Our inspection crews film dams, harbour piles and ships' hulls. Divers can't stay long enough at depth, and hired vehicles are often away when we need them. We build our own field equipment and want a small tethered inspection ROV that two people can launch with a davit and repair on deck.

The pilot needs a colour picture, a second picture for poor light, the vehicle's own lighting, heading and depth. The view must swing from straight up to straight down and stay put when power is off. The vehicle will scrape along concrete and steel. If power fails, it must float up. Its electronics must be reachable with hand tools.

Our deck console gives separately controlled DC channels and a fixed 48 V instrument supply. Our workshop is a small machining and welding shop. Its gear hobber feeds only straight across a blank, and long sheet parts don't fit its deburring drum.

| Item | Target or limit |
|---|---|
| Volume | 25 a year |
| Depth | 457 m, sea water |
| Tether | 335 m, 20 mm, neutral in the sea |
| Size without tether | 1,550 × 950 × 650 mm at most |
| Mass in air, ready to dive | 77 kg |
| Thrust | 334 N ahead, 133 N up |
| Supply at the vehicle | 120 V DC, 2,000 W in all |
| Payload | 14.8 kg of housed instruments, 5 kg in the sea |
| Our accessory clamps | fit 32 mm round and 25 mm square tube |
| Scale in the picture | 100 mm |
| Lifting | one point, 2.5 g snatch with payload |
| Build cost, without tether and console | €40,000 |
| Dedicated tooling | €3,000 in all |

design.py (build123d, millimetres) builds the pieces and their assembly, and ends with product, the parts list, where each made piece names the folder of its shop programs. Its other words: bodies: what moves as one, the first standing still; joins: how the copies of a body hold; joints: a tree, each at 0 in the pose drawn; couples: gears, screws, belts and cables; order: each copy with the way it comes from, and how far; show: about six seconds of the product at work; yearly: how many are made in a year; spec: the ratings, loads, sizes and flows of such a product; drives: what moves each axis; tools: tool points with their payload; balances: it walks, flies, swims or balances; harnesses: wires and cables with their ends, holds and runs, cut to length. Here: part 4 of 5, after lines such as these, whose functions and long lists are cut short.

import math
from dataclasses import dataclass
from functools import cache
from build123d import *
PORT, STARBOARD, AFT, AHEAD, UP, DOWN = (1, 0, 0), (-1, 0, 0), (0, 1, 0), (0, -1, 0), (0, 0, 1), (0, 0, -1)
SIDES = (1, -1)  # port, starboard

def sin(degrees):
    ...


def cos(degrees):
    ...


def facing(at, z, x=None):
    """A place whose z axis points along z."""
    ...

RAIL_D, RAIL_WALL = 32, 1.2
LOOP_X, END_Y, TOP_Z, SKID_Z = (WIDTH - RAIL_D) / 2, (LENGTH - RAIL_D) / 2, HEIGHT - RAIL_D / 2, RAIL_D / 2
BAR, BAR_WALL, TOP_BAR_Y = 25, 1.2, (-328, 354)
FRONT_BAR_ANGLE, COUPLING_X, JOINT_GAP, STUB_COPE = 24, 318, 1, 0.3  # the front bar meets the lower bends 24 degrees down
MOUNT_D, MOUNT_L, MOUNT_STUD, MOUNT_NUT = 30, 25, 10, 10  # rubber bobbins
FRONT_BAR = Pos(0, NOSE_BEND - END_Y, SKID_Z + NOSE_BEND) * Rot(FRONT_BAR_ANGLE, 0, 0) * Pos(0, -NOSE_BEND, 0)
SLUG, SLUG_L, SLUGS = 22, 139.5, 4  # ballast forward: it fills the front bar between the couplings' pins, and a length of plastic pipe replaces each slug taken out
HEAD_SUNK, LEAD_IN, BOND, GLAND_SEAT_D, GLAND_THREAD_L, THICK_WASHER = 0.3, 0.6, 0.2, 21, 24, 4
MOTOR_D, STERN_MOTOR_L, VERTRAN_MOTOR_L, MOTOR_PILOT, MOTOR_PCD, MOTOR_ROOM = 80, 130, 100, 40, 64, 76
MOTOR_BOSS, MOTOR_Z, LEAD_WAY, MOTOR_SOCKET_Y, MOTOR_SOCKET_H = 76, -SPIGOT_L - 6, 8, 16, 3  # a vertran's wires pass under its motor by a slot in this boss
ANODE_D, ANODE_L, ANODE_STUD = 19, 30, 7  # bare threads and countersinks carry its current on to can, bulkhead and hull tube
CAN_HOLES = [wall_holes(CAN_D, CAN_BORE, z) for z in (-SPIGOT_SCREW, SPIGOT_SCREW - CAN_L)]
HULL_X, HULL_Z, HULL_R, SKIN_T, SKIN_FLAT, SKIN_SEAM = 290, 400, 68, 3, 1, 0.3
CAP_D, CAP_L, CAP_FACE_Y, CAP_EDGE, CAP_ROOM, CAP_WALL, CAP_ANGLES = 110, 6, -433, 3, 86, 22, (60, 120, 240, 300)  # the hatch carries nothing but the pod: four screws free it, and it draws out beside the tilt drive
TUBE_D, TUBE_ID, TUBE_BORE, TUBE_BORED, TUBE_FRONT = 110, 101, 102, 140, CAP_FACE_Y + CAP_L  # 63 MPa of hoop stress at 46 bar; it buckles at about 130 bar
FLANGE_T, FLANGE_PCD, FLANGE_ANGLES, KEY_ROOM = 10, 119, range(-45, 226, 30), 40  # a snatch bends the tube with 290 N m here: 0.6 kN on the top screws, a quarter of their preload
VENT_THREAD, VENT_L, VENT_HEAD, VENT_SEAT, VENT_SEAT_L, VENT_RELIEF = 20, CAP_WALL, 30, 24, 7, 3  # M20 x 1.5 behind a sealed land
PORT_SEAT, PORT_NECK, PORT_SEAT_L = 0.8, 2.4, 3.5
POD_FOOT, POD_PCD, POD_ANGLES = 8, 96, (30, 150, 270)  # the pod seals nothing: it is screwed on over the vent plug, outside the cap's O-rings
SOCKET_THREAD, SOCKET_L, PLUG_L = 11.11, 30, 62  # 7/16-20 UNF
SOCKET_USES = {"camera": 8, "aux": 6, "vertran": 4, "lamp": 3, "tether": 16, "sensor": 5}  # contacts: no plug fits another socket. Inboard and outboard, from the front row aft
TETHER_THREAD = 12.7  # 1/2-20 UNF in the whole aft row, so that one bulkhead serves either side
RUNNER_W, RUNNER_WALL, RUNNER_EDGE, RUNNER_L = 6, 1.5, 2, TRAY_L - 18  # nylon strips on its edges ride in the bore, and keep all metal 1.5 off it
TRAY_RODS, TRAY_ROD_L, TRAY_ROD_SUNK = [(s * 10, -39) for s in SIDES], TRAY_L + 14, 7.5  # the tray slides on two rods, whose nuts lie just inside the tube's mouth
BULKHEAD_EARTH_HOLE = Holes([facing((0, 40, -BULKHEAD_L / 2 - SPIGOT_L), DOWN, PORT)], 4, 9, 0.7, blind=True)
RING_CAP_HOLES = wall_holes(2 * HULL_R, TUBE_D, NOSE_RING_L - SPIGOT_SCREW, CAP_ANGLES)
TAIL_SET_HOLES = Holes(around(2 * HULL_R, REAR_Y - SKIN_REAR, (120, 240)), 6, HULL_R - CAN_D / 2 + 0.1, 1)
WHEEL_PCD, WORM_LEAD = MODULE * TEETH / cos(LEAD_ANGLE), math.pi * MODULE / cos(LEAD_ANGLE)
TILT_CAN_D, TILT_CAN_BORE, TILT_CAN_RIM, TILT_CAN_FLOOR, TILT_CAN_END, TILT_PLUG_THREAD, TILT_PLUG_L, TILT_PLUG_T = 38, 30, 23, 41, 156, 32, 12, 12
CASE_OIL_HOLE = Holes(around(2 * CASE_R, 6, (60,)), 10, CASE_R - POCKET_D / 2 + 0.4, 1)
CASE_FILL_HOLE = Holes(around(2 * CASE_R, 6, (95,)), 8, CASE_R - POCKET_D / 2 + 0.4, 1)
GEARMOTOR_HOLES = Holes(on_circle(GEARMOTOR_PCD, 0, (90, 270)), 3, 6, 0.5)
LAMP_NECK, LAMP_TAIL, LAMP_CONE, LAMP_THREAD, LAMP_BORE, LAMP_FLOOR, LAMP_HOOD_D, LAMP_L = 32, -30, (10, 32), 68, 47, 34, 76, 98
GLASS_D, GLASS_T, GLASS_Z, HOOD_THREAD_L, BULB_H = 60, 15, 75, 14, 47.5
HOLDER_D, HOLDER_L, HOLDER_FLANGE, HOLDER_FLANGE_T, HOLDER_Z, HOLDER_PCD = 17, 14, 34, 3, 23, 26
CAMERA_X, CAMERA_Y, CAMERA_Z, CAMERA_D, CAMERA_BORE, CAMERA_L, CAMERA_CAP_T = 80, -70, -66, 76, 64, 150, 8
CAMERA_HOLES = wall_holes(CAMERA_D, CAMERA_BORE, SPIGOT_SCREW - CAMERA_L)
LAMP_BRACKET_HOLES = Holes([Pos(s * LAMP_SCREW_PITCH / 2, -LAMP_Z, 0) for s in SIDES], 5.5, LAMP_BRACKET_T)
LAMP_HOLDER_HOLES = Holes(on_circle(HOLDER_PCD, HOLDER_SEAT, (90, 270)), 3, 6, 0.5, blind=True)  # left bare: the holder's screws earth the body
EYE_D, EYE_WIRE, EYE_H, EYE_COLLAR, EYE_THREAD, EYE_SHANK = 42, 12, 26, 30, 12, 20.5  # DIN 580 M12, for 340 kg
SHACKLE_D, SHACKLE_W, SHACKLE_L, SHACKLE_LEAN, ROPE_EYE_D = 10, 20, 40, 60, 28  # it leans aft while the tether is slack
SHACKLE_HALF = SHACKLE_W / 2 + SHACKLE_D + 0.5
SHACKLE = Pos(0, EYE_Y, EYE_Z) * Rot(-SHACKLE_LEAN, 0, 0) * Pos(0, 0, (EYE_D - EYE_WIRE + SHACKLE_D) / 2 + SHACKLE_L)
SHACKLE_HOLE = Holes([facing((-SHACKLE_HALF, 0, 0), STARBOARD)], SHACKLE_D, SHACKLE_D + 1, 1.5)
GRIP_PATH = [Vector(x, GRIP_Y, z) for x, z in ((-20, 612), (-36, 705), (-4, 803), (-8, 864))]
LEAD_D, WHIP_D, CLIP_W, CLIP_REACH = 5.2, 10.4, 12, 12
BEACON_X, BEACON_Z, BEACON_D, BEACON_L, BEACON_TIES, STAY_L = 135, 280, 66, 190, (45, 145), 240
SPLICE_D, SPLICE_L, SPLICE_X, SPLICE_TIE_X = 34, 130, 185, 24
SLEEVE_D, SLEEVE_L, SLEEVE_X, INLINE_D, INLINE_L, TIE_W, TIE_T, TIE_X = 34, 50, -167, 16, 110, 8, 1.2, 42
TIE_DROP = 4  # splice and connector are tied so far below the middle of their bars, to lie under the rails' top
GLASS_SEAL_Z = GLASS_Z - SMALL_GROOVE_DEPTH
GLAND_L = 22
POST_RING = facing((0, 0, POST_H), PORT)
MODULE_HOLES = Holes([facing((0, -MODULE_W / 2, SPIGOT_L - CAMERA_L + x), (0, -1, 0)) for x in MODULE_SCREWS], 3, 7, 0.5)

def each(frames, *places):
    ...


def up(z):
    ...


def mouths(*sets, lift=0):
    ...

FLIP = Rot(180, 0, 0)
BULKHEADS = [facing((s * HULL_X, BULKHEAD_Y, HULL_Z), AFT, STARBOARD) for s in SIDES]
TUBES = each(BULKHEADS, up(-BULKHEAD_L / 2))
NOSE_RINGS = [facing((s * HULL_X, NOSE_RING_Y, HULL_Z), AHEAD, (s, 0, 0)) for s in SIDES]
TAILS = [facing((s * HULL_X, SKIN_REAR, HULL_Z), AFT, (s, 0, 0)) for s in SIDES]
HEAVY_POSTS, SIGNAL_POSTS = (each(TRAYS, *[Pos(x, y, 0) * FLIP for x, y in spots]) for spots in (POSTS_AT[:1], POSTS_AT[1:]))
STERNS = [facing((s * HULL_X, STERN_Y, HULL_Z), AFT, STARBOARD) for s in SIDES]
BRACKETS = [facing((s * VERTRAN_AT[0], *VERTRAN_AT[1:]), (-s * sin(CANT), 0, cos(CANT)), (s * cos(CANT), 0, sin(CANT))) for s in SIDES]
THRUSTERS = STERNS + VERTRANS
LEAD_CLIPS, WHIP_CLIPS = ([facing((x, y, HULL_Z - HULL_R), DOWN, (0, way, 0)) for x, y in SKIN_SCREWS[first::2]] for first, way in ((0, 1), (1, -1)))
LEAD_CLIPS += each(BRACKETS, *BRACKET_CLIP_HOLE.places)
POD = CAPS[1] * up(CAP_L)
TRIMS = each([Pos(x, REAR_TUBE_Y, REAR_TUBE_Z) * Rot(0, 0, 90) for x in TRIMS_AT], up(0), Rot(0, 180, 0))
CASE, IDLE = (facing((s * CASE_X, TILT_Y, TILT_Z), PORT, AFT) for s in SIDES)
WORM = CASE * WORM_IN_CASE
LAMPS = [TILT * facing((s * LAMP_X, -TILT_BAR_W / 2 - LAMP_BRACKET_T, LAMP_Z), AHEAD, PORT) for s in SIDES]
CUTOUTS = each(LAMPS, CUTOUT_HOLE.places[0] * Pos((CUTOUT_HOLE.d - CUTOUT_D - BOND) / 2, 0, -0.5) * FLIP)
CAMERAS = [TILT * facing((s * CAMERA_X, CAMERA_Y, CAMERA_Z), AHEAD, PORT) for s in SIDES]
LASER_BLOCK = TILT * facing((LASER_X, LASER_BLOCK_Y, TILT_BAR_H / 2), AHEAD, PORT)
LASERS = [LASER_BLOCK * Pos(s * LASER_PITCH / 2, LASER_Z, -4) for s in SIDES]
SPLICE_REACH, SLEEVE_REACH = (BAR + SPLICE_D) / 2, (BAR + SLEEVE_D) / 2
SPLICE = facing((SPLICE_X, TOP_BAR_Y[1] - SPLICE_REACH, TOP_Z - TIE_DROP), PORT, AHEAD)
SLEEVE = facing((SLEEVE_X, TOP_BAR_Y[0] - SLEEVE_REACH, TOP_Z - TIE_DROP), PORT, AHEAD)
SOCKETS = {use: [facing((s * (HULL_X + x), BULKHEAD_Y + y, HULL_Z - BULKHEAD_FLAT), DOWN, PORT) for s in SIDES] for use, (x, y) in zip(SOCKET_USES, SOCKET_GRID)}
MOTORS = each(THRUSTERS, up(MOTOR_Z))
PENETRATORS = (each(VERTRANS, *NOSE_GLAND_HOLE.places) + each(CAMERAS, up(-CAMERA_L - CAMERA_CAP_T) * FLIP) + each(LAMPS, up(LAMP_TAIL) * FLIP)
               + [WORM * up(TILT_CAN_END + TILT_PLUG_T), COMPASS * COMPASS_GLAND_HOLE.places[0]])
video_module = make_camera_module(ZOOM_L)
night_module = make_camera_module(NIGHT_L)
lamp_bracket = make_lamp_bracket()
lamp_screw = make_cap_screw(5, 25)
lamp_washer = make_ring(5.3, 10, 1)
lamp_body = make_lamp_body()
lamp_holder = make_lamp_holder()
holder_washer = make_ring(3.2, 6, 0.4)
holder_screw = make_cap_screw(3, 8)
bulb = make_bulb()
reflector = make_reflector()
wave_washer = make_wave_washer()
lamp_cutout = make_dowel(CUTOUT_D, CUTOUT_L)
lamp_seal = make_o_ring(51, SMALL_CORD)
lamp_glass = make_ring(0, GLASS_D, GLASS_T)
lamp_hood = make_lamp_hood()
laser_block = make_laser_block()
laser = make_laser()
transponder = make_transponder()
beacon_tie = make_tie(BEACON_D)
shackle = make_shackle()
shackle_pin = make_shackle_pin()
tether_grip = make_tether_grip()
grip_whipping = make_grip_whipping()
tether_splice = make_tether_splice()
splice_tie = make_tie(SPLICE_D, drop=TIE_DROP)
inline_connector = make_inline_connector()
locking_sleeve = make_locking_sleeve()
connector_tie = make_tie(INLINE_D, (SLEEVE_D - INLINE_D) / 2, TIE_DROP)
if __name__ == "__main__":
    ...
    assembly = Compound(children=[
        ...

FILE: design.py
        CAMERAS[0] * video_module,  # Video module-1
        CAMERAS[1] * night_module,  # Night module-1
        *[place * lamp_bracket for place in LAMPS],  # Lamp bracket
        *[place * lamp_screw for place in each(LAMPS, *mouths(LAMP_BRACKET_HOLES, lift=1))],  # Lamp screw
        *[place * lamp_washer for place in each(LAMPS, *LAMP_BRACKET_HOLES.places)],  # Lamp washer
        *[place * lamp_body for place in LAMPS],  # Lamp body
        *[place * lamp_holder for place in each(LAMPS, up(HOLDER_Z))],  # Lamp holder
        *[place * holder_washer for place in each(LAMPS, *mouths(LAMP_HOLDER_HOLES, lift=HOLDER_FLANGE_T))],  # Holder washer
        *[place * holder_screw for place in each(LAMPS, *mouths(LAMP_HOLDER_HOLES, lift=HOLDER_FLANGE_T + 0.4))],  # Holder screw
        *[place * bulb for place in each(LAMPS, up(HOLDER_Z))],  # Bulb
        *[place * reflector for place in LAMPS],  # Reflector
        *[place * wave_washer for place in each(LAMPS, up(LAMP_FLOOR))],  # Wave washer
        *[place * lamp_cutout for place in CUTOUTS],  # Lamp cut-out
        *[place * lamp_seal for place in each(LAMPS, up((GLASS_SEAL_Z + GLASS_Z) / 2))],  # Lamp seal
        *[place * lamp_glass for place in each(LAMPS, up(GLASS_Z))],  # Lamp glass
        *[place * lamp_hood for place in LAMPS],  # Lamp hood
        LASER_BLOCK * laser_block,  # Laser block-1
        *[place * laser for place in LASERS],  # Laser
        Pos(BEACON_X, TOP_BAR_Y[1] + (BAR + BEACON_D) / 2, BEACON_Z) * transponder,  # Transponder-1
        *[place * beacon_tie for place in [facing((BEACON_X, TOP_BAR_Y[1], BEACON_Z + z), UP, AFT) for z in BEACON_TIES]],  # Beacon tie
        SHACKLE * FLIP * shackle,  # Shackle-1
        SHACKLE * Rot(0, 90, 0) * shackle_pin,  # Shackle pin-1
        Pos(SHACKLE.position) * tether_grip,  # Tether grip-1
        facing(GRIP_PATH[-1], GRIP_PATH[-1] - GRIP_PATH[-2]) * grip_whipping,  # Grip whipping-1
        SPLICE * tether_splice,  # Tether splice-1
        *[place * splice_tie for place in [SPLICE * Pos(-SPLICE_REACH, -TIE_DROP, s * SPLICE_TIE_X) for s in SIDES]],  # Splice tie
        SLEEVE * inline_connector,  # Inline connector-1
        SLEEVE * locking_sleeve,  # Locking sleeve-1
        *[place * connector_tie for place in [SLEEVE * Pos(-SLEEVE_REACH, -TIE_DROP, s * TIE_X) for s in SIDES]],  # Connector tie
    ])


# ==== Pieces

ALUMINIUM, STAINLESS, ACETAL, WORM_STEEL = "aluminium 6061-T6", "stainless steel 316", "acetal (POM)", "case-hardening steel 16MnCr5"
FRAME, BLACK, GREY, SILVER = "stainless steel", "#1b1b1e anodised", "#85878c anodised", "#c4c6c8 anodised"
STERN_MOTOR, VERTRAN_MOTOR = (f"brushed DC motor 120 V {watts} W 1750 rpm, four neodymium poles, class F, cooled through its housing, with thermal protector and tang shaft" for watts in (373, 186))
GEARMOTOR = "DC gear motor 28 mm, 24 V 0.8 A, 20:1, 180 rpm, 0.75 N m, tang shaft, vented to run flooded in oil under pressure"
POTENTIOMETER = "submersible oil-filled potentiometer 5k, one turn without stops, slotted flange, 12 mm pilot"
FACE_SEAL = "balanced mechanical face seal EN 12756 KB 012, 50 bar, nitrile bellows, carbon on ceramic"
INLINE = "wet-mate in-line connector pair, 2 contacts, with locking sleeve"
SOCKET_NAMES = {"tether": "Tether", "vertran": "Power", "lamp": "Lamp", "camera": "Camera", "aux": "Signal", "sensor": "Sensor"}


def made(folder, material, finish):
    return {"folder": folder, "material": material, "finish": finish}


def bought(name, finish, grams, **more):
    return {"bought": name, "finish": finish, "grams": grams, **more}


def standard(name):
    return {"bought": name, "material": STAINLESS, "finish": "stainless steel"}


def o_ring(size, material="rubber NBR"):
    return {"bought": f"ORING {size}", "material": material}


def point(place, x=0, y=0, z=0):
    return [round(v, 3) for v in (place * Pos(x, y, z)).position]


def way(place, x=0, y=0, z=1):
    return [round(v, 6) for v in (place * Pos(x, y, z)).position - place.position]


def thread(male, d, pitch, start, end):
    return {"male": male, "d": d, "pitch": pitch, "from": [0, 0, start], "to": [0, 0, end]}


def tapped(holes):
    return [{"male": False, "d": holes.d, "pitch": holes.pitch, "from": point(place), "to": point(place, z=-holes.depth)} for place in holes.places]


def wet_socket(contacts, post):
    return bought(f"wet-mate bulkhead connector, {contacts} contacts, 300 V 5 A, {'1/2' if post == TETHER_THREAD else '7/16'}-20 UNF long post, with face O-ring and leads",
                  "stainless steel", 40, threads=[thread(True, post, 1.27, 0, -SOCKET_L)])


def wet_plug(contacts):
    return bought(f"wet-mate cable plug, {contacts} contacts, 300 V 5 A, with locking sleeve", "black rubber", 25)


# All foam is cross-linked PVC buoyancy foam of 310 kg/m3, rated for 500 m; it crushes at 70 bar. The trim counts that density.
PIECES = {
    "Side loop": made("side_loop", STAINLESS, FRAME),
    "Front upright": made("front_upright", STAINLESS, FRAME),
    "Rear upright": made("rear_upright", STAINLESS, FRAME),
    "Top bar": made("top_bar", STAINLESS, FRAME),
    "Rear tube": made("rear_tube", STAINLESS, FRAME),
    "Bar stub": made("bar_stub", STAINLESS, FRAME),
    "Beacon stay": made("beacon_stay", STAINLESS, FRAME),
    "Front bar": made("front_bar", ALUMINIUM, SILVER),
    "Coupling half": made("coupling_half", ALUMINIUM, SILVER),
    "Coupling pin": standard("ISO2338 6x32"),
    "Coupling band": bought("worm-drive band clamp 40-60 mm, 9 mm wide", "stainless steel", 11, material=STAINLESS, flexible=True),
    "Trim weight": made("trim_weight", STAINLESS, "stainless steel"),
    "Trim screw": standard("ISO4762 M5x20"),
    "Ballast slug": made("ballast_slug", STAINLESS, "black paint"),
    "Chafe tape": bought("self-adhesive rubber tape", "black rubber", 3, material="rubber EPDM"),
    "Front hanger": made("front_hanger", "HDPE", "black plastic"),
    "Rear hanger": made("rear_hanger", "HDPE", "black plastic"),
    "Hanger screw": standard("ISO7380 M6x16"),
    "Rubber mount": bought("anti-vibration bobbin 30 x 25, 70 Shore, M8 male and female, stainless ends", "black rubber", 45, threads=[thread(True, 8, 1.25, 0, -MOUNT_STUD), thread(False, 8, 1.25, MOUNT_L, MOUNT_L - MOUNT_NUT)]),
    "Front mount bolt": standard("ISO4762 M8x35"),
    "Rear mount bolt": standard("ISO4762 M8x35"),
    "Mount washer": bought("thick washer DIN 7349 8.4 x 21", "stainless steel", 9, material=STAINLESS),
    "Motor can": made("motor_can", ALUMINIUM, "white paint"),
    "Thruster nose": made("thruster_nose", ALUMINIUM, BLACK),
    "Can cap": made("can_cap", ALUMINIUM, BLACK),
    "Can screw": standard("ISO10642 M4x12"),
    "Can seal": o_ring("82x3.5"),
    "Propeller shaft": made("propeller_shaft", STAINLESS, "stainless steel"),
    "Shaft bearing inner": {"bought": "BEARING 6001"},
    "Shaft bearing outer": {"bought": "BEARING 6001"},
    "Thrust bearing inner": {"bought": "BEARING 6201"},
    "Thrust bearing outer": {"bought": "BEARING 6201"},
    "Bearing circlip": bought("circlip DIN 472 32 x 1.2", "stainless steel", 2.2, material="stainless spring steel 301", flexible=True),
    "Lip seal": bought("high-pressure rotary lip seal with back-up ring, 12 x 18 x 5, 70 bar", "black rubber", 2, material="rubber NBR"),
    "Seal sleeve": made("seal_sleeve", STAINLESS, "stainless steel"),
    "Sleeve seal": o_ring("10x1.5"),
    "Seal head": bought(FACE_SEAL, "black rubber", 14, material="rubber NBR"),
    "Seal seat": bought(FACE_SEAL, "white plastic", 9),
    "Oil plug": bought("taper pipe plug DIN 906 M8 x 1, coated with sealant", "stainless steel", 2.4, material=STAINLESS, threads=[thread(True, 8, 1, 0, -8)]),
    "Stern motor": bought(STERN_MOTOR, "blackened steel", 1850),
    "Stern armature": bought(STERN_MOTOR, "copper", 950),
    "Vertran motor": bought(VERTRAN_MOTOR, "blackened steel", 1350),
    "Vertran armature": bought(VERTRAN_MOTOR, "copper", 650),
    "Motor bolt": standard("ISO4762 M5x110"),
    "Heat sleeve": made("heat_sleeve", ALUMINIUM, "aluminium"),
    "Anode": bought("zinc pencil anode 19 x 30 with M6 stud", "#9da1a3 paint", 62, material="zinc", threads=[thread(True, 6, 1, 0, -ANODE_STUD)]),
    "Blanking plug": bought("screw plug DIN 908 M12 x 1.5 with sealing ring", "stainless steel", 12, material=STAINLESS, threads=[thread(True, 12, 1.5, 0, -12)]),
    "Shroud": made("shroud", "PA12", "black plastic"),
    "Shroud screw": standard("ISO4762 M4x16"),
    "Shroud nut": standard("ISO10511 M4"),
    "Drive pin": standard("ISO2338 3x24"),
    "Left stern propeller": made("left_stern_propeller", "PA12", "#6f7378 plastic"),
    "Right stern propeller": made("right_stern_propeller", "PA12", "#6f7378 plastic"),
    "Left vertran propeller": made("left_vertran_propeller", "PA12", "#6f7378 plastic"),
    "Right vertran propeller": made("right_vertran_propeller", "PA12", "#6f7378 plastic"),
    "Propeller washer": bought("thick washer DIN 7349 M8", "stainless steel", 9, material=STAINLESS),
    "Propeller nut": standard("ISO7040 M8"),
    "Vertran collar": made("vertran_collar", ALUMINIUM, BLACK),
    "Vertran bracket": made("vertran_bracket", ALUMINIUM, BLACK),
    "Vertran fairing": made("vertran_fairing", "foam", "white paint"),
    "Bracket bolt": standard("ISO4762 M8x30"),
    "Pinch screw": standard("ISO4762 M6x35"),
    "Bulkhead": made("bulkhead", ALUMINIUM, GREY),
    "Hull tube": made("hull_tube", ALUMINIUM, GREY),
    "Hull screw": standard("ISO4762 M4x20"),
    "Flange dowel": standard("ISO2338 4x16"),
    "Nose ring": made("nose_ring", ALUMINIUM, GREY),
    "Front cap screw": standard("ISO10642 M4x25"),
    "Hull seal": o_ring("96x3.5"),
    "Front cap": made("front_cap", ALUMINIUM, GREY),
    "Vent plug": made("vent_plug", ACETAL, "black plastic"),
    "Vent seal": o_ring("20x2"),
    "Sensor pod": made("sensor_pod", "HDPE", "#9a9fac plastic"),
    "Depth sensor": bought("submersible pressure transducer 0-60 bar, 12 V, 0-5 V out, M12 x 1.5 with bonded seal", "black rubber", 120, threads=[thread(True, 12, 1.5, 0, -12)]),
    "Nipple": bought("nylon hose nipple M8 x 4 mm", "#ece8d8 plastic", 3, material="PA6", threads=[thread(True, 8, 1.25, 0, -8)]),
    "Snubber tube": bought("nylon capillary tube 2.4 x 1, 70 long", "#ece8d8 plastic", 0.3, material="PA6"),
    "Pod screw": standard("ISO7380 M6x16"),
    "Pod bolt": standard("ISO4762 M4x16"),
    "Pod washer": standard("ISO7089 M4"),
    "Tail ring": made("tail_ring", ALUMINIUM, "white paint"),
    "Tail set screw": standard("ISO4026 M6x12"),
    "Board tray": made("board_tray", "aluminium 5052-H32", "aluminium"),
    "Tray runner": bought(f"adhesive-lined nylon edge channel for 2 mm sheet, {RUNNER_L} long", "#ece8d8 plastic", 8, material="PA6"),
    "Tray rod": standard(f"ROD M4x{TRAY_ROD_L}"),
    "Tray nut": standard("ISO10511 M4"),
    "Earth washer": bought("toothed lock washer DIN 6798 A M4", "stainless steel", 0.15, material=STAINLESS),
    "Earth screw": standard("ISO4762 M4x8"),
    "Standoff": {"bought": "STANDOFF M3x8"},
    "Cable post": bought("nylon twist-lock cable stand-off, 38 high, for 6 mm bundles and a 4.8 hole", "#ece8d8 plastic", 1.4, material="PA6"),
    "Signal post": bought("nylon twist-lock cable stand-off, 38 high, for 9 mm bundles and a 4.8 hole", "#ece8d8 plastic", 1.5, material="PA6"),
    "Power board": made("power_board", "FR4", "green"),
    "Control board": made("control_board", "FR4", "green"),
    "Board screw": standard("ISO4762 M3x8"),
    **{f"{name} socket": wet_socket(SOCKET_USES[use], TETHER_THREAD if use in ("tether", "sensor") else SOCKET_THREAD) for use, name in SOCKET_NAMES.items()},
    **{f"{name} plug": wet_plug(SOCKET_USES[use]) for use, name in SOCKET_NAMES.items()},
    "Spar": made("spar", ALUMINIUM, GREY),
    "Spar bolt": standard("ISO7380 M8x20"),
    "Spar dowel": standard("ISO2338 6x20"),
    "Foam core": made("foam_core", "foam", "#d9c98f plastic"),
    "Front liner": made("front_liner", "foam", "#d9c98f plastic"),
    "Middle liner": made("middle_liner", "foam", "#d9c98f plastic"),
    "Rear liner": made("rear_liner", "foam", "#d9c98f plastic"),
    "Upper skin": made("upper_skin", "ASA", "white plastic"),
    "Lower skin": made("lower_skin", "ASA", "white plastic"),
    "Lead clip": bought("nylon P-clip 5 mm, for M4", "black plastic", 0.5, material="PA6"),
    "Whip clip": bought("nylon P-clip 10 mm, for M4", "black plastic", 0.7, material="PA6"),
    "Skin screw": standard("ISO7380 M4x12"),
    "Port float": made("port_float", "foam", "white paint"),
    "Starboard float": made("starboard_float", "foam", "white paint"),
    "Deck float": made("deck_float", "foam", "white paint"),
    "Bow float": made("bow_float", "foam", "white paint"),
    "Lifting arm": made("lifting_arm", ALUMINIUM, "white paint"),
    "Lifting arm bolt": standard("ISO4762 M8x45"),
    "Eye bolt": bought("lifting eye bolt DIN 580 M12", "stainless steel", 180, material=STAINLESS, threads=[thread(True, EYE_THREAD, 1.75, 0, -EYE_SHANK)]),
    "Compass housing": made("compass_housing", ACETAL, "black plastic"),
    "Compass base": made("compass_base", ALUMINIUM, BLACK),
    "Compass seal": o_ring("68x2"),
    "Compass": bought("potted fluxgate compass module 12 V 30 mA, 0-5 V out", "#27502f plastic", 35),
    "Compass screw": standard("ISO4762 M4x35"),
    "Penetrator": bought("subsea cable gland M12 x 1.5 for 5 mm cable, with face O-ring, 100 bar", "black rubber", 18, threads=[thread(True, 12, 1.5, 0, -GLAND_THREAD_L)]),
    "Gear case": made("gear_case", ACETAL, "black plastic"),
    "Gear cover": made("gear_cover", ACETAL, "black plastic"),
    "Cover seal": o_ring("78x2"),
    "Cover screw": standard("ISO4762 M4x16"),
    "Idle arm": made("idle_arm", ACETAL, "black plastic"),
    "Arm bolt": standard("ISO4762 M6x45"),
    "Arm washer": standard("ISO7089 M6"),
    "Pivot bush": bought("flanged polymer bush ISO 3547 16 x 18 x 9", "#d8d2b0 plastic", 1, material="PTFE"),
    "Cover bush": bought("flanged polymer bush ISO 3547 12 x 14 x 9", "#d8d2b0 plastic", 1, material="PTFE"),
    "Tilt seal": bought("rotary shaft lip seal DIN 3760 16 x 26 x 6", "black rubber", 4, material="rubber NBR"),
    "Tilt shaft": made("tilt_shaft", STAINLESS, "stainless steel"),
    "Worm wheel": made("worm_wheel", "phosphor bronze", "bronze"),
    "Key": bought("parallel key DIN 6885 A 5 x 5 x 16", "stainless steel", 3, material=STAINLESS),
    "Idle pin": made("idle_pin", STAINLESS, "stainless steel"),
    "Worm": made("worm", WORM_STEEL, "steel"),
    "Worm bearing inner": {"bought": "BEARING 6000"},
    "Worm bearing outer": {"bought": "BEARING 6000"},
    "Tilt can": made("tilt_can", ALUMINIUM, BLACK),
    "Tilt can seal": o_ring("32x2"),
    "Tilt can plug": made("tilt_can_plug", ACETAL, "black plastic"),
    "Tilt plug seal": o_ring("29x2"),
    "Gearmotor": bought(GEARMOTOR, "steel", 260, threads=tapped(GEARMOTOR_HOLES)),
    "Gearmotor shaft": bought(GEARMOTOR, "steel", 4),
    "Gearmotor screw": standard("ISO4762 M3x8"),
    "Potentiometer": bought(POTENTIOMETER, "black plastic", 40),
    "Potentiometer shaft": bought(POTENTIOMETER, "stainless steel", 4),
    "Potentiometer seal": o_ring("9x1.5"),
    "Potentiometer screw": standard("ISO4762 M3x10"),
    "Dog screw": bought("dog-point set screw ISO 4028 M6 x 16", "stainless steel", 2.4, material=STAINLESS, threads=[thread(True, 6, 1, 0, -13)]),
    "Compensator": bought("sprung diaphragm oil compensator, 16 ml, 0.4 bar over the sea, M10 x 1 taper with sealant", "black plastic", 36, threads=[thread(True, 10, 1, 0, -11)]),
    "Fill valve": bought("oil filling nipple with ball check valve and sealing cap, M8 x 1 taper with sealant", "stainless steel", 9, material=STAINLESS, threads=[thread(True, 8, 1, 0, -9)]),
    "Lamp set screw": standard("ISO4026 M5x6"),
    "Laser set screw": standard("ISO4026 M5x10"),
    "Tilt bar": made("tilt_bar", ALUMINIUM, "#8d8558 anodised"),
    "Bar hub": made("bar_hub", ALUMINIUM, BLACK),
    "Hub pin": bought("slotted spring pin ISO 8752 6 x 40", "stainless steel", 5.5, material=STAINLESS),
    "Saddle": made("saddle", ACETAL, "white plastic"),
    "Saddle screw": standard("ISO4762 M5x16"),
    "Camera band": bought("worm-drive band clamp 80-100 mm, 9 mm wide", "stainless steel", 16, material=STAINLESS, flexible=True),
    "Camera case": made("camera_case", ALUMINIUM, BLACK),
    "Camera cap": made("camera_cap", ACETAL, "black plastic"),
    "Camera screw": standard("ISO10642 M4x16"),
    "Camera seal": o_ring("58x3.5"),
    "Port seal": o_ring("65x2"),
    "Camera port": made("camera_port", "acrylic", "clear"),
    "Video hood": made("video_hood", ACETAL, "#55565a plastic"),
    "Night hood": made("night_hood", ACETAL, "black plastic"),
    "Camera sled": made("camera_sled", "aluminium 5052-H32", "aluminium"),
    "Sled screw": standard("ISO4762 M3x8"),
    "Video module": bought("colour block camera module, 12:1 zoom by RS-485, 12 V 0.25 A", "black plastic", 170, threads=tapped(MODULE_HOLES)),
    "Night module": bought("low-light monochrome camera module, 110 degree lens, 12 V 0.15 A", "black plastic", 130, threads=tapped(MODULE_HOLES)),
    "Lamp bracket": made("lamp_bracket", ALUMINIUM, BLACK),
    "Lamp screw": standard("ISO4762 M5x25"),
    "Lamp washer": standard("ISO7089 M5"),
    "Lamp body": made("lamp_body", ALUMINIUM, BLACK),
    "Lamp holder": bought("ceramic lamp holder GY6.35, 250 V 10 A, with three screw terminals at the rear, of which one earths its steel flange", "white plastic", 14, material="ceramic"),
    "Holder washer": bought("toothed lock washer DIN 6798 A M3", "stainless steel", 0.06, material=STAINLESS),
    "Holder screw": standard("ISO4762 M3x8"),
    "Bulb": bought("halogen bulb 120 V 250 W GY6.35, 55 long", "clear", 6, material="glass"),
    "Reflector": made("reflector", ALUMINIUM, "white paint"),
    "Wave washer": bought("wave spring washer for a 47 bore, 39 x 46.5 x 0.4, 3 high when free, 40 N at 2", "stainless steel", 1.6, material="stainless spring steel 301"),
    "Lamp cut-out": bought("sealed bimetal thermal switch with solder tags, opens at 80 C, breaks 3 A at 125 V DC", "#ece8d8 plastic", 1),
    "Lamp seal": o_ring("51x2", "silicone"),
    "Lamp glass": bought("toughened borosilicate sight glass 60 x 15", "clear", 95, material="glass"),
    "Lamp hood": made("lamp_hood", ALUMINIUM, BLACK),
    "Laser block": made("laser_block", ACETAL, "black plastic"),
    "Laser": bought("underwater laser module, red, 8.6 mW, 7-30 V, 20 x 72", "black plastic", 60),
    "Transponder": bought("self-contained acoustic transponder with depth telemetry, 66 x 238", "#c4c23a paint", 950),
    "Beacon tie": bought("cable tie 8 x 300", "black plastic", 2.6, material="PA6", flexible=True),
    "Shackle": bought("D shackle 10 mm", "stainless steel", 85, material=STAINLESS, threads=tapped(SHACKLE_HOLE)),
    "Shackle pin": bought("screw pin of a D shackle 10 mm", "stainless steel", 33, material=STAINLESS, threads=[thread(True, SHACKLE_D, 1.5, 1 - SHACKLE_W / 2, -SHACKLE_HALF)]),
    "Tether grip": bought("woven nylon cable grip with thimble, for 20 mm cable, breaks at 10 kN", "#e6d22e plastic", 120, material="PA6"),
    "Grip whipping": bought("self-amalgamating rubber tape", "black rubber", 3, material="rubber EPDM"),
    "Tether splice": bought("polyurethane resin branch joint for 20 mm cable", "black rubber", 150),
    "Splice tie": bought("cable tie 8 x 250", "black plastic", 2, material="PA6", flexible=True),
    "Inline connector": bought(INLINE, "black rubber", 35),
    "Locking sleeve": bought(INLINE, "#c62a2a plastic", 40),
    "Connector tie": bought("cable tie 8 x 200", "black plastic", 2, material="PA6", flexible=True),
}
PLANNED_THREADS = {
    "Front cap": thread(False, VENT_THREAD, 1.5, CAP_L - VENT_SEAT_L - 0.5, CAP_L - CAP_WALL),
    "Vent plug": thread(True, VENT_THREAD, 1.5, -VENT_SEAT_L - VENT_RELIEF, -VENT_L),
    "Tilt can": thread(False, TILT_PLUG_THREAD, 1.5, TILT_CAN_END - PORT_SEAT_L, TILT_CAN_END - TILT_PLUG_L - 2),
    "Tilt can plug": thread(True, TILT_PLUG_THREAD, 1.5, -PORT_SEAT_L - 0.7, -TILT_PLUG_L),
    "Camera case": thread(True, CAMERA_D, 1.5, 0, -HOOD_THREAD_L - 3),
    "Video hood": thread(False, CAMERA_D, 1.5, -HOOD_THREAD_L, 1),
    "Night hood": thread(False, CAMERA_D, 1.5, -HOOD_THREAD_L, 1),
    "Lamp body": thread(True, LAMP_THREAD, 1.5, LAMP_FLOOR + HOOD_THREAD_L, LAMP_CONE[1]),
    "Lamp hood": thread(False, LAMP_THREAD, 1.5, LAMP_FLOOR, LAMP_FLOOR + HOOD_THREAD_L + 1),
}
for piece, planned in PLANNED_THREADS.items():
    PIECES[piece]["threads"] = [planned]


# ==== Bodies, joins and the order of assembly

PROPELLERS = ("Left stern propeller-1", "Right stern propeller-1", "Left vertran propeller-1", "Right vertran propeller-1")
THRUSTER_NAMES = ("port stern", "starboard stern", "port vertran", "starboard vertran")


def copies(name, count, lot=1):
    """The lot-th set of count copies."""
    return [f"{name}-{count * (lot - 1) + k + 1}" for k in range(count)]


def motor_part(n, part):
    return f"Stern {part}-{n}" if n < 3 else f"Vertran {part}-{n - 2}"


def put(what, source=None, travel=0, **more):
    step = {"put": [what] if isinstance(what, str) else list(what), **more}
    return {**step, "from": list(source), "travel": travel} if source else step


def one_by_one(names, places, travel=20):
    """Screws that each come along their own axis."""
    return [put(name, way(place), travel) for name, place in zip(names, places)]


def from_the_side(names, frame, angles, travel):
    """Screws on a pitch circle that come in toward its axis, and then aft into their holes."""
    return [put(name, path=[[0, -travel, 0], way(frame, 25 * cos(a), 25 * sin(a), 0)]) for name, a in zip(names, angles)]


def group(name, *steps):
    return {"group": name, "steps": list(steps)}


def thruster_steps(n):
    frame = THRUSTERS[n - 1]
    out, back, seals, screws = way(frame), way(frame, z=-1), copies("Can seal", 4, n), copies("Can screw", 6, n)
    rear, front = ([f"{kind} bearing {ring}-{n}" for ring in ("inner", "outer")] for kind in ("Thrust", "Shaft"))
    steps = [put(f"Thruster nose-{n}"), put(f"Lip seal-{n}", out, 70), put(f"@shaft {n}", back, 200),
             put(rear, back, 50),  # by a flat drift that bears on both rings
             put(f"Bearing circlip-{n}", back, 40), put(f"Seal seat-{n}", out, 90), put(f"@seal {n}", out, 85), put(f"Oil plug-{n}", way(frame, 1, 0, 0), 12), put(seals[:2], back, 40),
             put([motor_part(n, "motor"), motor_part(n, "armature")], back, 40), put(copies("Motor bolt", 2, n), back, 150),
             *([put(f"Heat sleeve-{n}", back, 140), put(f"Blanking plug-{n}", out, 30)] if n < 3 else [put(f"Penetrator-{n - 2}", out, 30)]),
             put(f"Anode-{n}", out, 15), put(f"Motor can-{n}", back, 200), *one_by_one(screws[:3], each([frame], *CAN_HOLES[0].places)),
             put(f"Drive pin-{n}", way(frame, 1, 0, 0), 90), put(f"Shroud-{n}", out, 110), put(f"Shroud screw-{n}", way(frame, 1, 0, 0), 100), put(f"Shroud nut-{n}", way(frame, -1, 0, 0), 100),
             put(PROPELLERS[n - 1], out, 60), put(f"Propeller washer-{n}", out, 25), put(f"Propeller nut-{n}", out, 25)]
    aside = [group(f"shaft {n}", put(f"Propeller shaft-{n}"), put(front, out, 130)),
             group(f"seal {n}", put(f"Seal sleeve-{n}"), put(f"Sleeve seal-{n}", back, 10), put(f"Seal head-{n}", back, 30))]
    if n < 3:
        steps += [put(f"Tail ring-{n}", back, 180), *one_by_one(copies("Tail set screw", 2, n), each([TAILS[n - 1]], *TAIL_SET_HOLES.places)), put(f"Rear liner-{n}", back, 130)]
    else:
        aside.append(group(f"can cap {n}", put(f"Can cap-{n - 2}"), put(seals[2:], out, 30)))
        steps += [put(f"@can cap {n}", back, 40), *one_by_one(screws[3:], each([frame], *CAN_HOLES[1].places)), put(f"Vertran bracket-{n - 2}", back, 220),
                  put(f"Pinch screw-{n - 2}", way(BRACKETS[n - 3], 0, -1, 0), 40), *one_by_one([f"Lead clip-{n}", f"Skin screw-{n + 6}"], 2 * [LEAD_CLIPS[n - 1]]), put(f"Vertran fairing-{n - 2}", back, 200)]
    return [*aside, group(f"thruster {n}", *steps)]


def sockets_of(n, kind="socket"):
    return {use: f"{name} {kind}-{n}" for use, name in SOCKET_NAMES.items()}


def posts_of(n):
    return [f"Cable post-{n}", *copies("Signal post", 2, n)]

def pontoon_steps(n):
    seals, runners = copies("Hull seal", 4, n), copies("Tray runner", 2, n)
    return [
        group(f"tray {n}", put(f"Board tray-{n}"), put(copies("Standoff", 8, n), DOWN, 12), put(runners[0], STARBOARD, 10), put(runners[1], PORT, 10),
              put([f"Power board-{n}", f"Control board-{n}"], UP, 20), put(copies("Board screw", 8, n), UP, 12), put(posts_of(n), UP, 10)),
        group(f"tube {n}", put(f"Hull tube-{n}"), put(f"Middle liner-{n}", AHEAD, 430), put(f"Vertran collar-{n}", AHEAD, 350), put(f"Front liner-{n}", AHEAD, 325),
              put(f"Nose ring-{n}", AHEAD, 90)),  # bonded in a jig that clocks collar and ring from the flange's dowel hole
        group(f"cap {n}", put(f"Front cap-{n}"), put(seals[2:], AFT, 30)),
        group(f"vent {n}", put(f"Vent plug-{n}"), put(f"Vent seal-{n}", AFT, 30)),
        group(f"pontoon {n}", put(f"Bulkhead-{n}"), put(f"Flange dowel-{n}", AHEAD, 40), put(copies("Spar dowel", 2, n), UP, 25),
              put(seals[:2], AHEAD, 30), put(copies("Can seal", 4, n)[2:], AFT, 30), put(sockets_of(n).values(), DOWN, 30),
              put(copies("Tray rod", 2, n), AHEAD, 15), put(f"@tray {n}", AHEAD, TRAY_ROD_L), put(copies("Tray nut", 2, n), AHEAD, 15),
              put(f"Earth washer-{n}", AHEAD, 10), put(f"@thruster {n}", AFT, 50), put(f"Earth screw-{n}", AHEAD, 12),
              *one_by_one(copies("Can screw", 6, n)[3:], each([STERNS[n - 1]], *CAN_HOLES[1].places)), put(f"@tube {n}", AHEAD, 440),
              *from_the_side(copies("Hull screw", len(FLANGE_ANGLES), n), TUBES[n - 1], FLANGE_ANGLES, 22),
              put(f"@cap {n}", AHEAD, 40), *one_by_one(copies("Front cap screw", len(CAP_ANGLES), n), each([NOSE_RINGS[n - 1]], *RING_CAP_HOLES.places), 30), put(f"@vent {n}", AHEAD, 35))]


def camera_steps(n):
    seals, screws = copies("Camera seal", 2, n), copies("Sled screw", 4, n)
    return [
        group(f"camera {n}", put(f"Camera cap-{n}"), put(seals, AHEAD, 30), put(f"Penetrator-{n + 2}", AFT, 30), put(f"Camera sled-{n}", AHEAD, 10), put(screws[:2], AHEAD, 12),
              put(("Video module-1", "Night module-1")[n - 1], UP, 30), put(screws[2:], DOWN, 12), put(f"Camera case-{n}", AHEAD, 160),
              *one_by_one(copies("Camera screw", 3, n), each([CAMERAS[n - 1]], *CAMERA_HOLES.places)), put(f"Port seal-{n}", AHEAD, 12), put(f"Camera port-{n}", AHEAD, 25),
              put(("Video hood-1", "Night hood-1")[n - 1], AHEAD, 35))]


def lamp_steps(n):
    return [group(f"lamp {n}", put(f"Lamp body-{n}"), put(f"Lamp cut-out-{n}", AHEAD, 90), put(f"Lamp holder-{n}", AHEAD, 90), put(copies("Holder washer", 2, n), AHEAD, 75), put(copies("Holder screw", 2, n), AHEAD, 80),
                  put(f"Penetrator-{n + 4}", AFT, 30), put(f"Wave washer-{n}", AHEAD, 60), put(f"Reflector-{n}", AHEAD, 60), put(f"Bulb-{n}", AHEAD, 80),
                  put(f"Lamp seal-{n}", AHEAD, 20), put(f"Lamp glass-{n}", AHEAD, 20), put(f"Lamp hood-{n}", AHEAD, 60))]


ORDER = [
    *[step for n in (1, 2, 3, 4) for step in thruster_steps(n)],
    *[step for n in (1, 2) for step in pontoon_steps(n) + camera_steps(n) + lamp_steps(n)],
    group("compass", put("Compass base-1"), put("Compass seal-1", UP, 10), put("Compass-1", UP, 10), put("Compass housing-1", UP, 35), put("Penetrator-8", AHEAD, 30)),
    group("lifting arm", put("Lifting arm-1"), put("Eye bolt-1", UP, 25)),
    group("hull", put("Spar-1"), put("Foam core-1", DOWN, 30), put("@pontoon 1", DOWN, 30), put(copies("Spar bolt", 2), UP, 40), put("@pontoon 2", DOWN, 30), put(copies("Spar bolt", 2, 2), UP, 40),
          put("Upper skin-1", UP, 80), put(copies("Skin screw", 4), UP, 15), put("Lower skin-1", DOWN, 130),
          put(copies("Lead clip", 2) + copies("Whip clip", 2), DOWN, 10), put(copies("Skin screw", 4, 2), DOWN, 15),
          put("@lifting arm", UP, 40), put(copies("Lifting arm bolt", 3), UP, 50), put("@compass", UP, 10), put(copies("Compass screw", 2), UP, 35),
          put("Sensor pod-1", AHEAD, 15), *from_the_side(copies("Pod washer", 3) + copies("Pod bolt", 3), POD, 2 * POD_ANGLES, 20),
          put("Depth sensor-1", UP, 45), put("Nipple-1", AHEAD, 15), put("Snubber tube-1", AHEAD, 15), put("Pod screw-1", STARBOARD, 20),
          put(["Rubber mount-1", "Rubber mount-3"], PORT, 20), put(["Rubber mount-2", "Rubber mount-4"], STARBOARD, 20)),
    group("worm", put("Worm-1"), put(["Worm bearing inner-2", "Worm bearing outer-2"], AFT, 18)),
    group("tilt plug", put("Tilt can plug-1"), put("Tilt plug seal-1", AHEAD, 15), put("Penetrator-7", AFT, 30)),
    group("tilt motor", put("Tilt can-1"), put("Tilt can seal-1", AHEAD, 18), put(["Gearmotor-1", "Gearmotor shaft-1"], AFT, 130), put(copies("Gearmotor screw", 2), AHEAD, 18), put("@tilt plug", AFT, 20),
          put("Oil plug-5", UP, 12)),
    group("wheel", put("Tilt shaft-1"), put("Key-1", DOWN, 8), put("Worm wheel-1", PORT, 35)),
    group("cover", put("Gear cover-1"), put("Cover bush-1", STARBOARD, 12), put("Cover seal-1", STARBOARD, 10)),
    group("angle sensor", put(["Potentiometer-1", "Potentiometer shaft-1"]), put("Potentiometer seal-1", STARBOARD, 15)),
    group("tilt drive", put("Gear case-1"), put("Pivot bush-1", PORT, 45), put("Tilt seal-1", STARBOARD, 10), put(["Worm bearing inner-1", "Worm bearing outer-1"], AFT, 100), put("@wheel", PORT, 90),
          put("@worm", AFT, 100, lead=WORM_LEAD, at=point(WORM)),  # screwed in along the wheel's throat, until its collar meets the front bearing
          put("@tilt motor", AFT, 35), put("Dog screw-1", DOWN, 18), put("@cover", PORT, 15), put(copies("Cover screw", 4), PORT, 20),
          put("@angle sensor", PORT, 20), put(copies("Potentiometer screw", 2), PORT, 25), put("Compensator-1", way(CASE * CASE_OIL_HOLE.places[0]), 15),
          put("Fill valve-1", way(CASE * CASE_FILL_HOLE.places[0]), 15)),
    group("front bar", put("Front bar-1"), *[put(slug, PORT, 2 * COUPLING_X) for slug in copies("Ballast slug", SLUGS)]),
    group("idle arm", put("Idle arm-1"), put("Pivot bush-2", PORT, 12)),
    group("lasers", put("Laser block-1"), put(copies("Laser", 2), AFT, 80), put(copies("Laser set screw", 2), UP, 15)),
    group("platform", put("Tilt bar-1"), put("Bar hub-1", PORT, 50), put("Bar hub-2", STARBOARD, 50), put("@tilt drive", PORT, 45), put("Idle pin-1", STARBOARD, 45), put(copies("Hub pin", 2), UP, 45),
          put(copies("Saddle", 4), DOWN, 10), put(copies("Saddle screw", 8), UP, 55), put("@lasers", UP, 10), put(["Saddle screw-9", "Saddle screw-10"], DOWN, 110),
          put("@camera 1", DOWN, 30), put("@camera 2", DOWN, 30), put(copies("Camera band", 4), in_place="opened"),
          put(copies("Lamp bracket", 2), AHEAD, 10), put(copies("Lamp washer", 4), AHEAD, 10), put(copies("Lamp screw", 4), AHEAD, 30),
          put("@lamp 1", AHEAD, 60), put("@lamp 2", AHEAD, 60), put(copies("Lamp set screw", 2), UP, 12),
          put("@idle arm", STARBOARD, 15)),
    put("Side loop-1"), put(["Front upright-1", "Rear upright-1"], STARBOARD, 25), put(["Top bar-1", "Top bar-2", "Rear tube-1", "Bar stub-1"], STARBOARD, 25),
    put("Side loop-2", STARBOARD, 25), put(["Front upright-2", "Rear upright-2"], STARBOARD, 25), put("Bar stub-2", PORT, 25), put("Beacon stay-1", DOWN, 10),
    put(["Front hanger-1", "Rear hanger-1"], path=[[-60, 0, 0], [0, 0, 520]]), put([f"Hanger screw-{k}" for k in (1, 2, 5, 6)], PORT, 20),
    put(["Front hanger-2", "Rear hanger-2"], path=[[60, 0, 0], [0, 0, 520]]), put([f"Hanger screw-{k}" for k in (3, 4, 7, 8)], STARBOARD, 20),
    put("@hull", AHEAD, 1250),
    *[step for n, side in ((1, PORT), (2, STARBOARD)) for step in (put([f"Mount washer-{n}", f"Mount washer-{n + 2}"], side, 10), put([f"Front mount bolt-{n}", f"Rear mount bolt-{n}"], side, 45))],
    put(["Port float-1", "Starboard float-1"], UP, 130),
    *[step for n in (1, 2) for step in (put(f"@thruster {n + 2}", path=[[0, -180, 0], [-110 * SIDES[n - 1], 0, 0], [0, -550, 0]]), put(copies("Bracket bolt", 2, n), way(BRACKETS[n - 1], z=-1), 35))],
    put("@platform", path=[[0, 0, -120], [0, -420, 0]]), put(copies("Arm washer", 2), STARBOARD, 10), put(copies("Arm bolt", 2), STARBOARD, 60), put(copies("Arm washer", 2, 2), PORT, 10), put(copies("Arm bolt", 2, 2), PORT, 60),
    put(["Coupling half-1", "Coupling half-3"], way(FRONT_BAR, z=-1), 20), put("@front bar", way(FRONT_BAR), 30), put(copies("Coupling pin", 4), way(FRONT_BAR), 35),
    put(["Coupling half-2", "Coupling half-4"], way(FRONT_BAR), 20), put(copies("Coupling band", 2), in_place="opened"), put(["Anode-5", "Anode-6"], way(FRONT_BAR, 0, 1, 0), 15), put(copies("Chafe tape", 3), in_place="wound"),
    *one_by_one(copies("Trim weight", len(TRIMS)), each(TRIMS, FLIP)), *one_by_one(copies("Trim screw", len(TRIMS)), each(TRIMS, FLIP), 35),
    put("Transponder-1", AFT, 40), put(copies("Beacon tie", 2), in_place="tied"),
    put("Shackle-1", turn={"at": point(SHACKLE, z=(SHACKLE_W - SHACKLE_D) / 2 - SHACKLE_L), "axis": way(SHACKLE, 0, 1, 0), "angle": 90}, path=[way(SHACKLE, z=(EYE_WIRE + SHACKLE_D - EYE_D) / 2), [-80, 0, 0]]),
    put("Tether grip-1", way(SHACKLE), 30), put("Shackle pin-1", PORT, 50), put("Grip whipping-1", in_place="wound"), put("Deck float-1", path=[[0, 0, 100], [-20, 0, 0], [0, 0, 350]]), put("Bow float-1", DOWN, 300),
    put("Tether splice-1", UP, 40), put(copies("Splice tie", 2), in_place="tied"),
    put(["Inline connector-1", "Locking sleeve-1"], UP, 40), put(copies("Connector tie", 2), in_place="tied"),
    put([plug for n in (1, 2) for plug in sockets_of(n, "plug").values()], DOWN, 25),
]

PLATFORM = {"Tilt bar": 1, "Bar hub": 2, "Hub pin": 2, "Tilt shaft": 1, "Idle pin": 1, "Worm wheel": 1, "Key": 1, "Potentiometer shaft": 1, "Saddle": 4, "Saddle screw": 10, "Camera band": 4,
            "Camera case": 2, "Camera cap": 2, "Camera screw": 6, "Camera seal": 4, "Port seal": 2, "Camera port": 2, "Video hood": 1, "Night hood": 1, "Camera sled": 2, "Sled screw": 8, "Video module": 1, "Night module": 1,
            "Lamp bracket": 2, "Lamp screw": 4, "Lamp washer": 4, "Lamp body": 2, "Lamp holder": 2, "Holder washer": 4, "Holder screw": 4, "Bulb": 2, "Reflector": 2, "Wave washer": 2, "Lamp cut-out": 2, "Lamp seal": 2, "Lamp glass": 2, "Lamp hood": 2,
            "Laser block": 1, "Laser": 2, "Lamp set screw": 2, "Laser set screw": 2}
BODIES = {
    "frame": copies("Side loop", 2),
    "platform": [copy for name, count in PLATFORM.items() for copy in copies(name, count)] + copies("Penetrator", 6)[2:],
    "worm": ["Worm-1", "Gearmotor shaft-1", *copies("Worm bearing inner", 2)],
    **{name: [f"Propeller shaft-{n}", f"Shaft bearing inner-{n}", f"Thrust bearing inner-{n}", motor_part(n, "armature"), f"Seal sleeve-{n}", f"Sleeve seal-{n}", f"Seal head-{n}",
              f"Drive pin-{n}", PROPELLERS[n - 1], f"Propeller washer-{n}", f"Propeller nut-{n}"]
       for n, name in enumerate(THRUSTER_NAMES, 1)},
}

TIED = {"Splice tie": ("Tether splice-1", "Top bar-2"), "Connector tie": ("Inline connector-1", "Top bar-1"), "Beacon tie": ("Transponder-1", "Beacon stay-1")}
# Each side loop is also butt-welded to itself, and the screws that go into metal have threadlocker; neither is listed
JOINS = [
    *[[f"Side loop-{n}", member, "weld"] for n in (1, 2) for member in (f"Front upright-{n}", f"Rear upright-{n}", f"Bar stub-{n}", "Top bar-1", "Top bar-2", "Rear tube-1")],  # TIG, in a jig
    *[[f"Coupling band-{n}", half, "clamp"] for n in (1, 2) for half in copies("Coupling half", 2, n)],
    *[[ring, f"Propeller shaft-{n}", "press"] for n in (1, 2, 3, 4) for ring in (f"Shaft bearing inner-{n}", f"Thrust bearing inner-{n}", f"Drive pin-{n}")],  # k5 seats and the m6 pin are drawn at nominal size
    *[[ring, f"Thruster nose-{n}", "press"] for n in (1, 2, 3, 4) for ring in (f"Lip seal-{n}", f"Seal seat-{n}")],  # lip seals and wrapped bushes come oversize, and are drawn as fitted
    *[[f"Bearing circlip-{n}", f"Thruster nose-{n}", "snap"] for n in (1, 2, 3, 4)],
    *[[f"Seal head-{n}", f"Seal sleeve-{n}", "press"] for n in (1, 2, 3, 4)],
    *[[f"Heat sleeve-{n}", f"Stern motor-{n}", "glue"] for n in (1, 2)],  # heat-conducting epoxy
    *[[half, "Rear tube-1", "clamp"] for half in copies("Trim weight", len(TRIMS))],
    *[[f"Shroud-{n}", f"Thruster nose-{n}", "clamp"] for n in (1, 2, 3, 4)],
    *[[f"Vertran bracket-{n}", f"Motor can-{n + 2}", "clamp"] for n in (1, 2)],
    *[[f"Vertran collar-{n}", f"Hull tube-{n}", "glue"] for n in (1, 2)], *[[f"Vertran fairing-{n}", f"Motor can-{n + 2}", "glue"] for n in (1, 2)],  # epoxy
    *[[standoff, f"Board tray-{n}", "press"] for n in (1, 2) for standoff in copies("Standoff", 8, n)],  # self-clinching
    *[[post, f"Board tray-{n}", "snap"] for n in (1, 2) for post in posts_of(n)],
    *[[runner, f"Board tray-{n}", "glue"] for n in (1, 2) for runner in copies("Tray runner", 2, n)],
    *[[dowel, f"Bulkhead-{n}", "press"] for n in (1, 2) for dowel in (f"Flange dowel-{n}", *copies("Spar dowel", 2, n))],  # m6 pins in H7 holes, drawn at nominal size
    *[[f"Nose ring-{n}", f"Hull tube-{n}", "glue"] for n in (1, 2)],  # epoxy; the hatch's screws pass through both
    *[[f"Lamp cut-out-{n}", f"Lamp body-{n}", "glue"] for n in (1, 2)],  # heat-conducting silicone
    *[[plug, sockets_of(n)[use], "press"] for n in (1, 2) for use, plug in sockets_of(n, "plug").items()],  # the rubber is pushed on by hand, and a screwed sleeve locks it
    *[[f"{which} liner-{n}", f"{tube}-{n}", "glue"] for n in (1, 2) for which, tube in (("Front", "Hull tube"), ("Middle", "Hull tube"), ("Rear", "Motor can"))],
    ["Foam core-1", "Spar-1", "glue"], ["Deck float-1", "Upper skin-1", "glue"], ["Port float-1", "Upper skin-1", "glue"], ["Starboard float-1", "Upper skin-1", "glue"], ["Compass-1", "Compass base-1", "glue"],
    ["Deck float-1", "Port float-1", "glue"], ["Deck float-1", "Starboard float-1", "glue"], ["Bow float-1", "Deck float-1", "glue"],
    ["Pivot bush-1", "Gear case-1", "press"], ["Pivot bush-2", "Idle arm-1", "press"], ["Cover bush-1", "Gear cover-1", "press"], ["Tilt seal-1", "Gear case-1", "press"],
    ["Worm wheel-1", "Tilt shaft-1", "press"], ["Worm bearing inner-2", "Worm-1", "press"],
    ["Worm bearing inner-1", "Worm-1", "glue"],  # oil-proof retaining compound of medium strength keeps the ring from creeping; the worm's collar takes the thrust
    *[[f"Hub pin-{n}", f"Bar hub-{n}", "press"] for n in (1, 2)],
    *[[f"Camera band-{k}", held, "clamp"] for k in (1, 2, 3, 4) for held in (f"Saddle-{k}", f"Camera case-{(k + 1) // 2}")],
    *[[f"Bulb-{n}", f"Lamp holder-{n}", "press"] for n in (1, 2)],  # the bulb's pins sit in sprung contacts
    ["Shackle-1", "Eye bolt-1", "linked"], ["Chafe tape-1", "Front bar-1", "glue"], ["Chafe tape-2", "Top bar-1", "glue"], ["Chafe tape-3", "Top bar-1", "glue"],
    ["Grip whipping-1", "Tether grip-1", "glue"], ["Snubber tube-1", "Nipple-1", "glue"], ["Beacon stay-1", "Top bar-2", "weld"],
    *[[f"{tie}-{n}", held, "tie"] for n in (1, 2) for tie, pair in TIED.items() for held in pair],
]


# ==== Wiring
# The console on the ship holds the supplies, the four thruster drivers, the dimmer and the emergency stop, which cuts every rail.
# Its current limits and breakers act first, so the fuses in the hulls blow only on a short. It zeroes the depth on deck, and lights the lamps only from 0.3 m down; each lamp also has a thermal cut-out.
# Volts are those at the vehicle. A stern motor's pair has 12 ohms, a vertran's or lamp's 24, and each driver adds that drop by the current it measures. Every rail floats.
# The instrument pair has 8 ohms and a fixed 48 V, so the 60 V converters get 48 V idle and 40 V at the full 40 W of both hulls.
# Video runs in 75 ohm coax to the line driver on the control board, and from there on a screened 100 ohm pair; RS-485 and the H-bridge have screened pairs of their own.
# The console's receivers are isolated, and equalise the video.
# Rail, for each hull                    Source                        Way                                      Load
# 0 to 120 V either way, 3.9 A, 4.9 peak  driver in the console         tether, whip, fuse F1 T5A, motor's plug  stern motor
# 0 to 120 V either way, 2 A, 2.5 peak    driver in the console         tether, whip, F2 T3.15A, vertran lead    vertran motor
# 120 V, 2.1 A                            dimmer in the console         tether, whip, F3 T3.15A, deck loom       cut-out and lamp
# 40 to 48 V, 0.9 A                       supply in the console         tether, whip, F4 2 A, suppressor D3      converter on the power board
# 24 V, 1.2 A                             power board                   link, H-bridge 1.1 A, deck loom           tilt motor to port, lasers to starboard
# 12 V, 0.25 A                            control board                 own short-proof converter, camera lead    camera
# 12 V, 30 mA                             control board                 own short-proof converter, deck loom      compass to port, depth sensor to starboard
# 5 V, 0.1 A                              control board                 own converter                             controller, RS-485, video driver, relay, leak probe; tilt potentiometer behind 220 ohms

HEAVY = {"stern": 3.9, "vertran": 2, "lamp": 2.1}  # A
POWER = [(f"{load.upper()}_{pole}", colour, amps) for (load, amps), pair in zip(HEAVY.items(), (("red", "black"), ("orange", "blue"), ("brown", "grey"))) for pole, colour in zip("AB", pair)]
POWER += [("+48V", "violet", 0.9), ("GND", "white", 0.9)]
DATA = [("DATA_A", "yellow", 0.05), ("DATA_B", "blue", 0.05), ("DATA_SCREEN", "grey", 0)]  # the last of a pair's three is its screen's drain wire
VIDEO = [("VIDEO_A", "pink", 0.02), ("VIDEO_B", "white", 0.02), ("VIDEO_SCREEN", "grey", 0)]
ZOOM = [("ZOOM_A", "yellow", 0.01), ("ZOOM_B", "blue", 0.01), ("GND", "grey", 0)]
DRIVE = [("DRIVE_A", "orange", 0.8), ("DRIVE_B", "blue", 0.8), ("GND", "grey", 0)]
EARTH = [("PE", "green-yellow", 0)]  # bonds the housings to the console's earth-fault monitor
FEED, COAX = [("+12V_CAMERA", "red", 0.25), ("GND", "black", 0.25)], [("CAMERA", "white", 0.02), ("GND", "grey", 0.02)]
ANGLE = [("POT", "red", 0.01), ("ANGLE", "white", 0.01), ("GND", "black", 0.01)]
SENSOR = [("+12V_SENSOR", "red", 0.03), ("GND", "black", 0.03), ("SENSOR", "white", 0.01)]
PAIR, PAIR_D, COAX_D = "0.14 PTFE screened twisted pair with drain wire", 2.4, 2.5
HANDS = ("Port", "Starboard")
RAIL_TIES, RAIL_TIE_X, BAR_TIE_Y, BAR_TIE_Z = (25, -115, -255), LOOP_X - RAIL_D / 2 - 7, TOP_BAR_Y[0] - BAR / 2 - 3, TOP_Z - BAR / 2 - 6


def fused(load):
    return [(f"{load.upper()}_F", "brown", HEAVY[load]), (f"{load.upper()}_B", "blue", HEAVY[load])]


def sized(cores, mm2):
    return [(net, f"{colour} {mm2} mm2", amps) for net, colour, amps in cores]


def end(on, by, place, z=0, **more):
    """Wires that leave a copy along the z axis of place."""
    return {"on": on, "by": by, "at": point(place, z=z), "out": way(place), "row": way(place, 1, 0, 0), **more}


def plug(n, use):
    # The plug is bought with a short tail, which is spliced and potted to the cable once that is through its gland
    return end(sockets_of(n)[use], f"push-pull {SOCKET_USES[use]}", SOCKETS[use][n - 1], PLUG_L, drawn=sockets_of(n, "plug")[use], fitted_in_place=True, amps=5, mm2=0.75, keyed="no two under a hull have the same number of contacts")


def motor_plug(n, length):
    return end(motor_part(n, "motor"), "JST VH 3", MOTORS[n - 1] * Pos(0, MOTOR_SOCKET_Y) * FLIP, length + MOTOR_SOCKET_H, fitted_in_place=True)


def held(by, place, z=0):
    return {"by": by, "at": point(place, z=z), "along": way(place)}


def gland(k):
    return held(f"Penetrator-{k}", PENETRATORS[k - 1], (GLAND_L - GLAND_THREAD_L) / 2)


def tied(to, x, y, z, along):
    return {"tie": to, "at": [x, y, z], "along": list(along)}


def cable(kind, start, finish, cores, d=LEAD_D, first=1, onto=1):
    return {"kind": f"{len(cores)}x{kind}", "d": d, "from": start, "to": finish, "cores": [[net, str(k + first), str(k + onto), colour, amps] for k, (net, colour, amps) in enumerate(cores)]}


def leads(size, start, finish, cores, pins=range(1, 6), first=1):
    return [[net, f"{start}.{k + first}", f"{finish}.{pin}", f"{size} {colour} PTFE", amps] for k, ((net, colour, amps), pin) in enumerate(zip(cores, pins))]


def socket_on(board, k):
    return {"board": board, "ref": f"J{k}", "fitted_in_place": True}  # the contacts go into the housing once the leads are threaded


def inside_hull(n):
    """The leads of the six sockets and of the stern motor, in a heavy and a light bundle; the link between the boards; the leak probe.
    Both bundles slide in their posts and come back in a hairpin, so that the tray draws out of the tube's mouth on its rods while plugged in.
    The motor's leads lie in a coil in the bulkhead: the three screws behind the tail ring free the nose, which draws 220 aft with its motor and is unplugged. The can stays on the hull."""
    x, power, control = SIDES[n - 1] * HULL_X, f"Power board-{n}", f"Control board-{n}"
    posts = {name: held(copy, place * POST_RING) for name, copy, place in zip(("heavy", "light", "between"), posts_of(n), (HEAVY_POSTS[n - 1], *SIGNAL_POSTS[2 * n - 2:]))}
    coil = [[round(x + 21 * cos(a)), round(176 - a / 24), round(HULL_Z - 21 * sin(a))] for a in range(0, 991, 90)]
    loom = {
        "name": f"{HANDS[n - 1]} hull loom", "after": f"@thruster {n}",
        "ends": {**{use: end(socket, "lead", SOCKETS[use][n - 1] * FLIP, SOCKET_L) for use, socket in sockets_of(n).items()},
                 "stern": motor_plug(n, STERN_MOTOR_L),
                 "earth": {"on": f"Earth screw-{n}", "by": "ring M4", "at": point(BULKHEADS[n - 1] * BULKHEAD_EARTH_HOLE.places[0], z=0.5), "out": list(DOWN), "row": list(AHEAD), "after": f"Earth screw-{n}"},
                 **{f"p{k}": socket_on(power, k) for k in (1, 2, 3, 4)}, **{f"c{k}": socket_on(control, k) for k in (2, 3, 4, 5)}},
        "holds": {**posts, "heavy fork": {"at": [x + 11, 0, 411], "along": list(AHEAD)}, "light fork": {"at": [x - 15, 0, 409], "along": list(AHEAD)},
                  "heavy end": {"at": [x + 24, -188, 420], "along": list(AFT)}, "light end": {"at": [x + 2, -313, 436], "along": list(AFT)}},
        "runs": [*[[use, length, "heavy fork"] for use, length in (("tether", 175), ("vertran", 125), ("lamp", 125), ("earth", 35))],
                 ["stern", 540, *coil, [x + 6, 70, 426], "heavy fork"],
                 *[[use, length, "light fork"] for use, length in (("tether", 175), ("camera", 90), ("aux", 90), ("sensor", 175))],
                 {"via": ["heavy fork", 74, "heavy", 350, [x + 10, -148, 440], [x + 12, -258, 442], [x + 22, -283, 425], [x + 32, -258, 408], "heavy end"], "cover": "sleeve"},
                 *[["heavy end", length, f"p{k}"] for k, length in enumerate((95, 70, 70, 70), 1)],
                 {"via": ["light fork", 74, "light", 158, "between", 260, [x - 34, -353, 405], [x - 16, -380, 421], [x + 4, -353, 438], "light end"], "cover": "sleeve"},
                 *[["light end", length, f"c{k}"] for k, length in enumerate((85, 85, 80, 80), 2)]],
        "wires": [*[["PE", pin, "earth.1", "AWG20 green-yellow PTFE"] for pin in ("tether.15", "stern.3", "vertran.3", "lamp.3")],
                  *leads("AWG20", "tether", "p1", POWER, (1, 5, 2, 6, 3, 7, 4, 8)), *[wire for k, load in enumerate(HEAVY, 2) for wire in leads("AWG20", load, f"p{k}", fused(load), (1, k))],
                  *leads("AWG24", "camera", "c3", FEED), *leads("AWG24", "aux", "c4", ANGLE, (4, 5, 6), 4), *leads("AWG24", "sensor", "c5", SENSOR)],
        "cables": [cable(PAIR, "tether", "c2", DATA, PAIR_D, 9), cable(PAIR, "tether", "c2", VIDEO, PAIR_D, 12, 4), cable(PAIR, "camera", "c3", ZOOM, PAIR_D, 5, 5), cable(PAIR, "aux", "c4", DRIVE, PAIR_D),
                   {**cable("", "camera", "c3", COAX, COAX_D, 3, 3), "kind": "RG179 coax"}]}
    link = {"name": f"{HANDS[n - 1]} board link", "after": f"Board screw-{8 * n}", "ends": {"out": {"board": power, "ref": "J5"}, "in": {"board": control, "ref": "J1"}},
            "runs": [{"via": ["out", 75, "in"], "cover": "twisted"}], "wires": leads("AWG22", "out", "in", [("+24V", "red", 1.2), ("GND", "black", 1.2)])}
    probe = {"name": f"{HANDS[n - 1]} leak probe", "after": f"Board screw-{8 * n}",
             "ends": {"in": {"board": control, "ref": "J6"}, "tips": {"by": "open", "at": [x, -378, HULL_Z - TUBE_BORE / 2 + 3], "out": list(UP)}},
             "runs": [{"via": ["in", 75, "tips"], "cover": "twisted"}], "wires": leads("AWG24", "in", "tips", [("PROBE", "yellow", 0.001), ("GND", "black", 0.001)])}
    return [loom, link, probe]


def tied_along(to, points):
    """Holds for ties at evenly spaced points of a straight tube, and the run through them."""
    step = Vector(points[1]) - Vector(points[0])
    holds = {f"tie {k}": tied(to, *at, step.normalized()) for k, at in enumerate(points, 1)}
    return holds, [item for name in holds for item in (round(step.length), name)][1:]
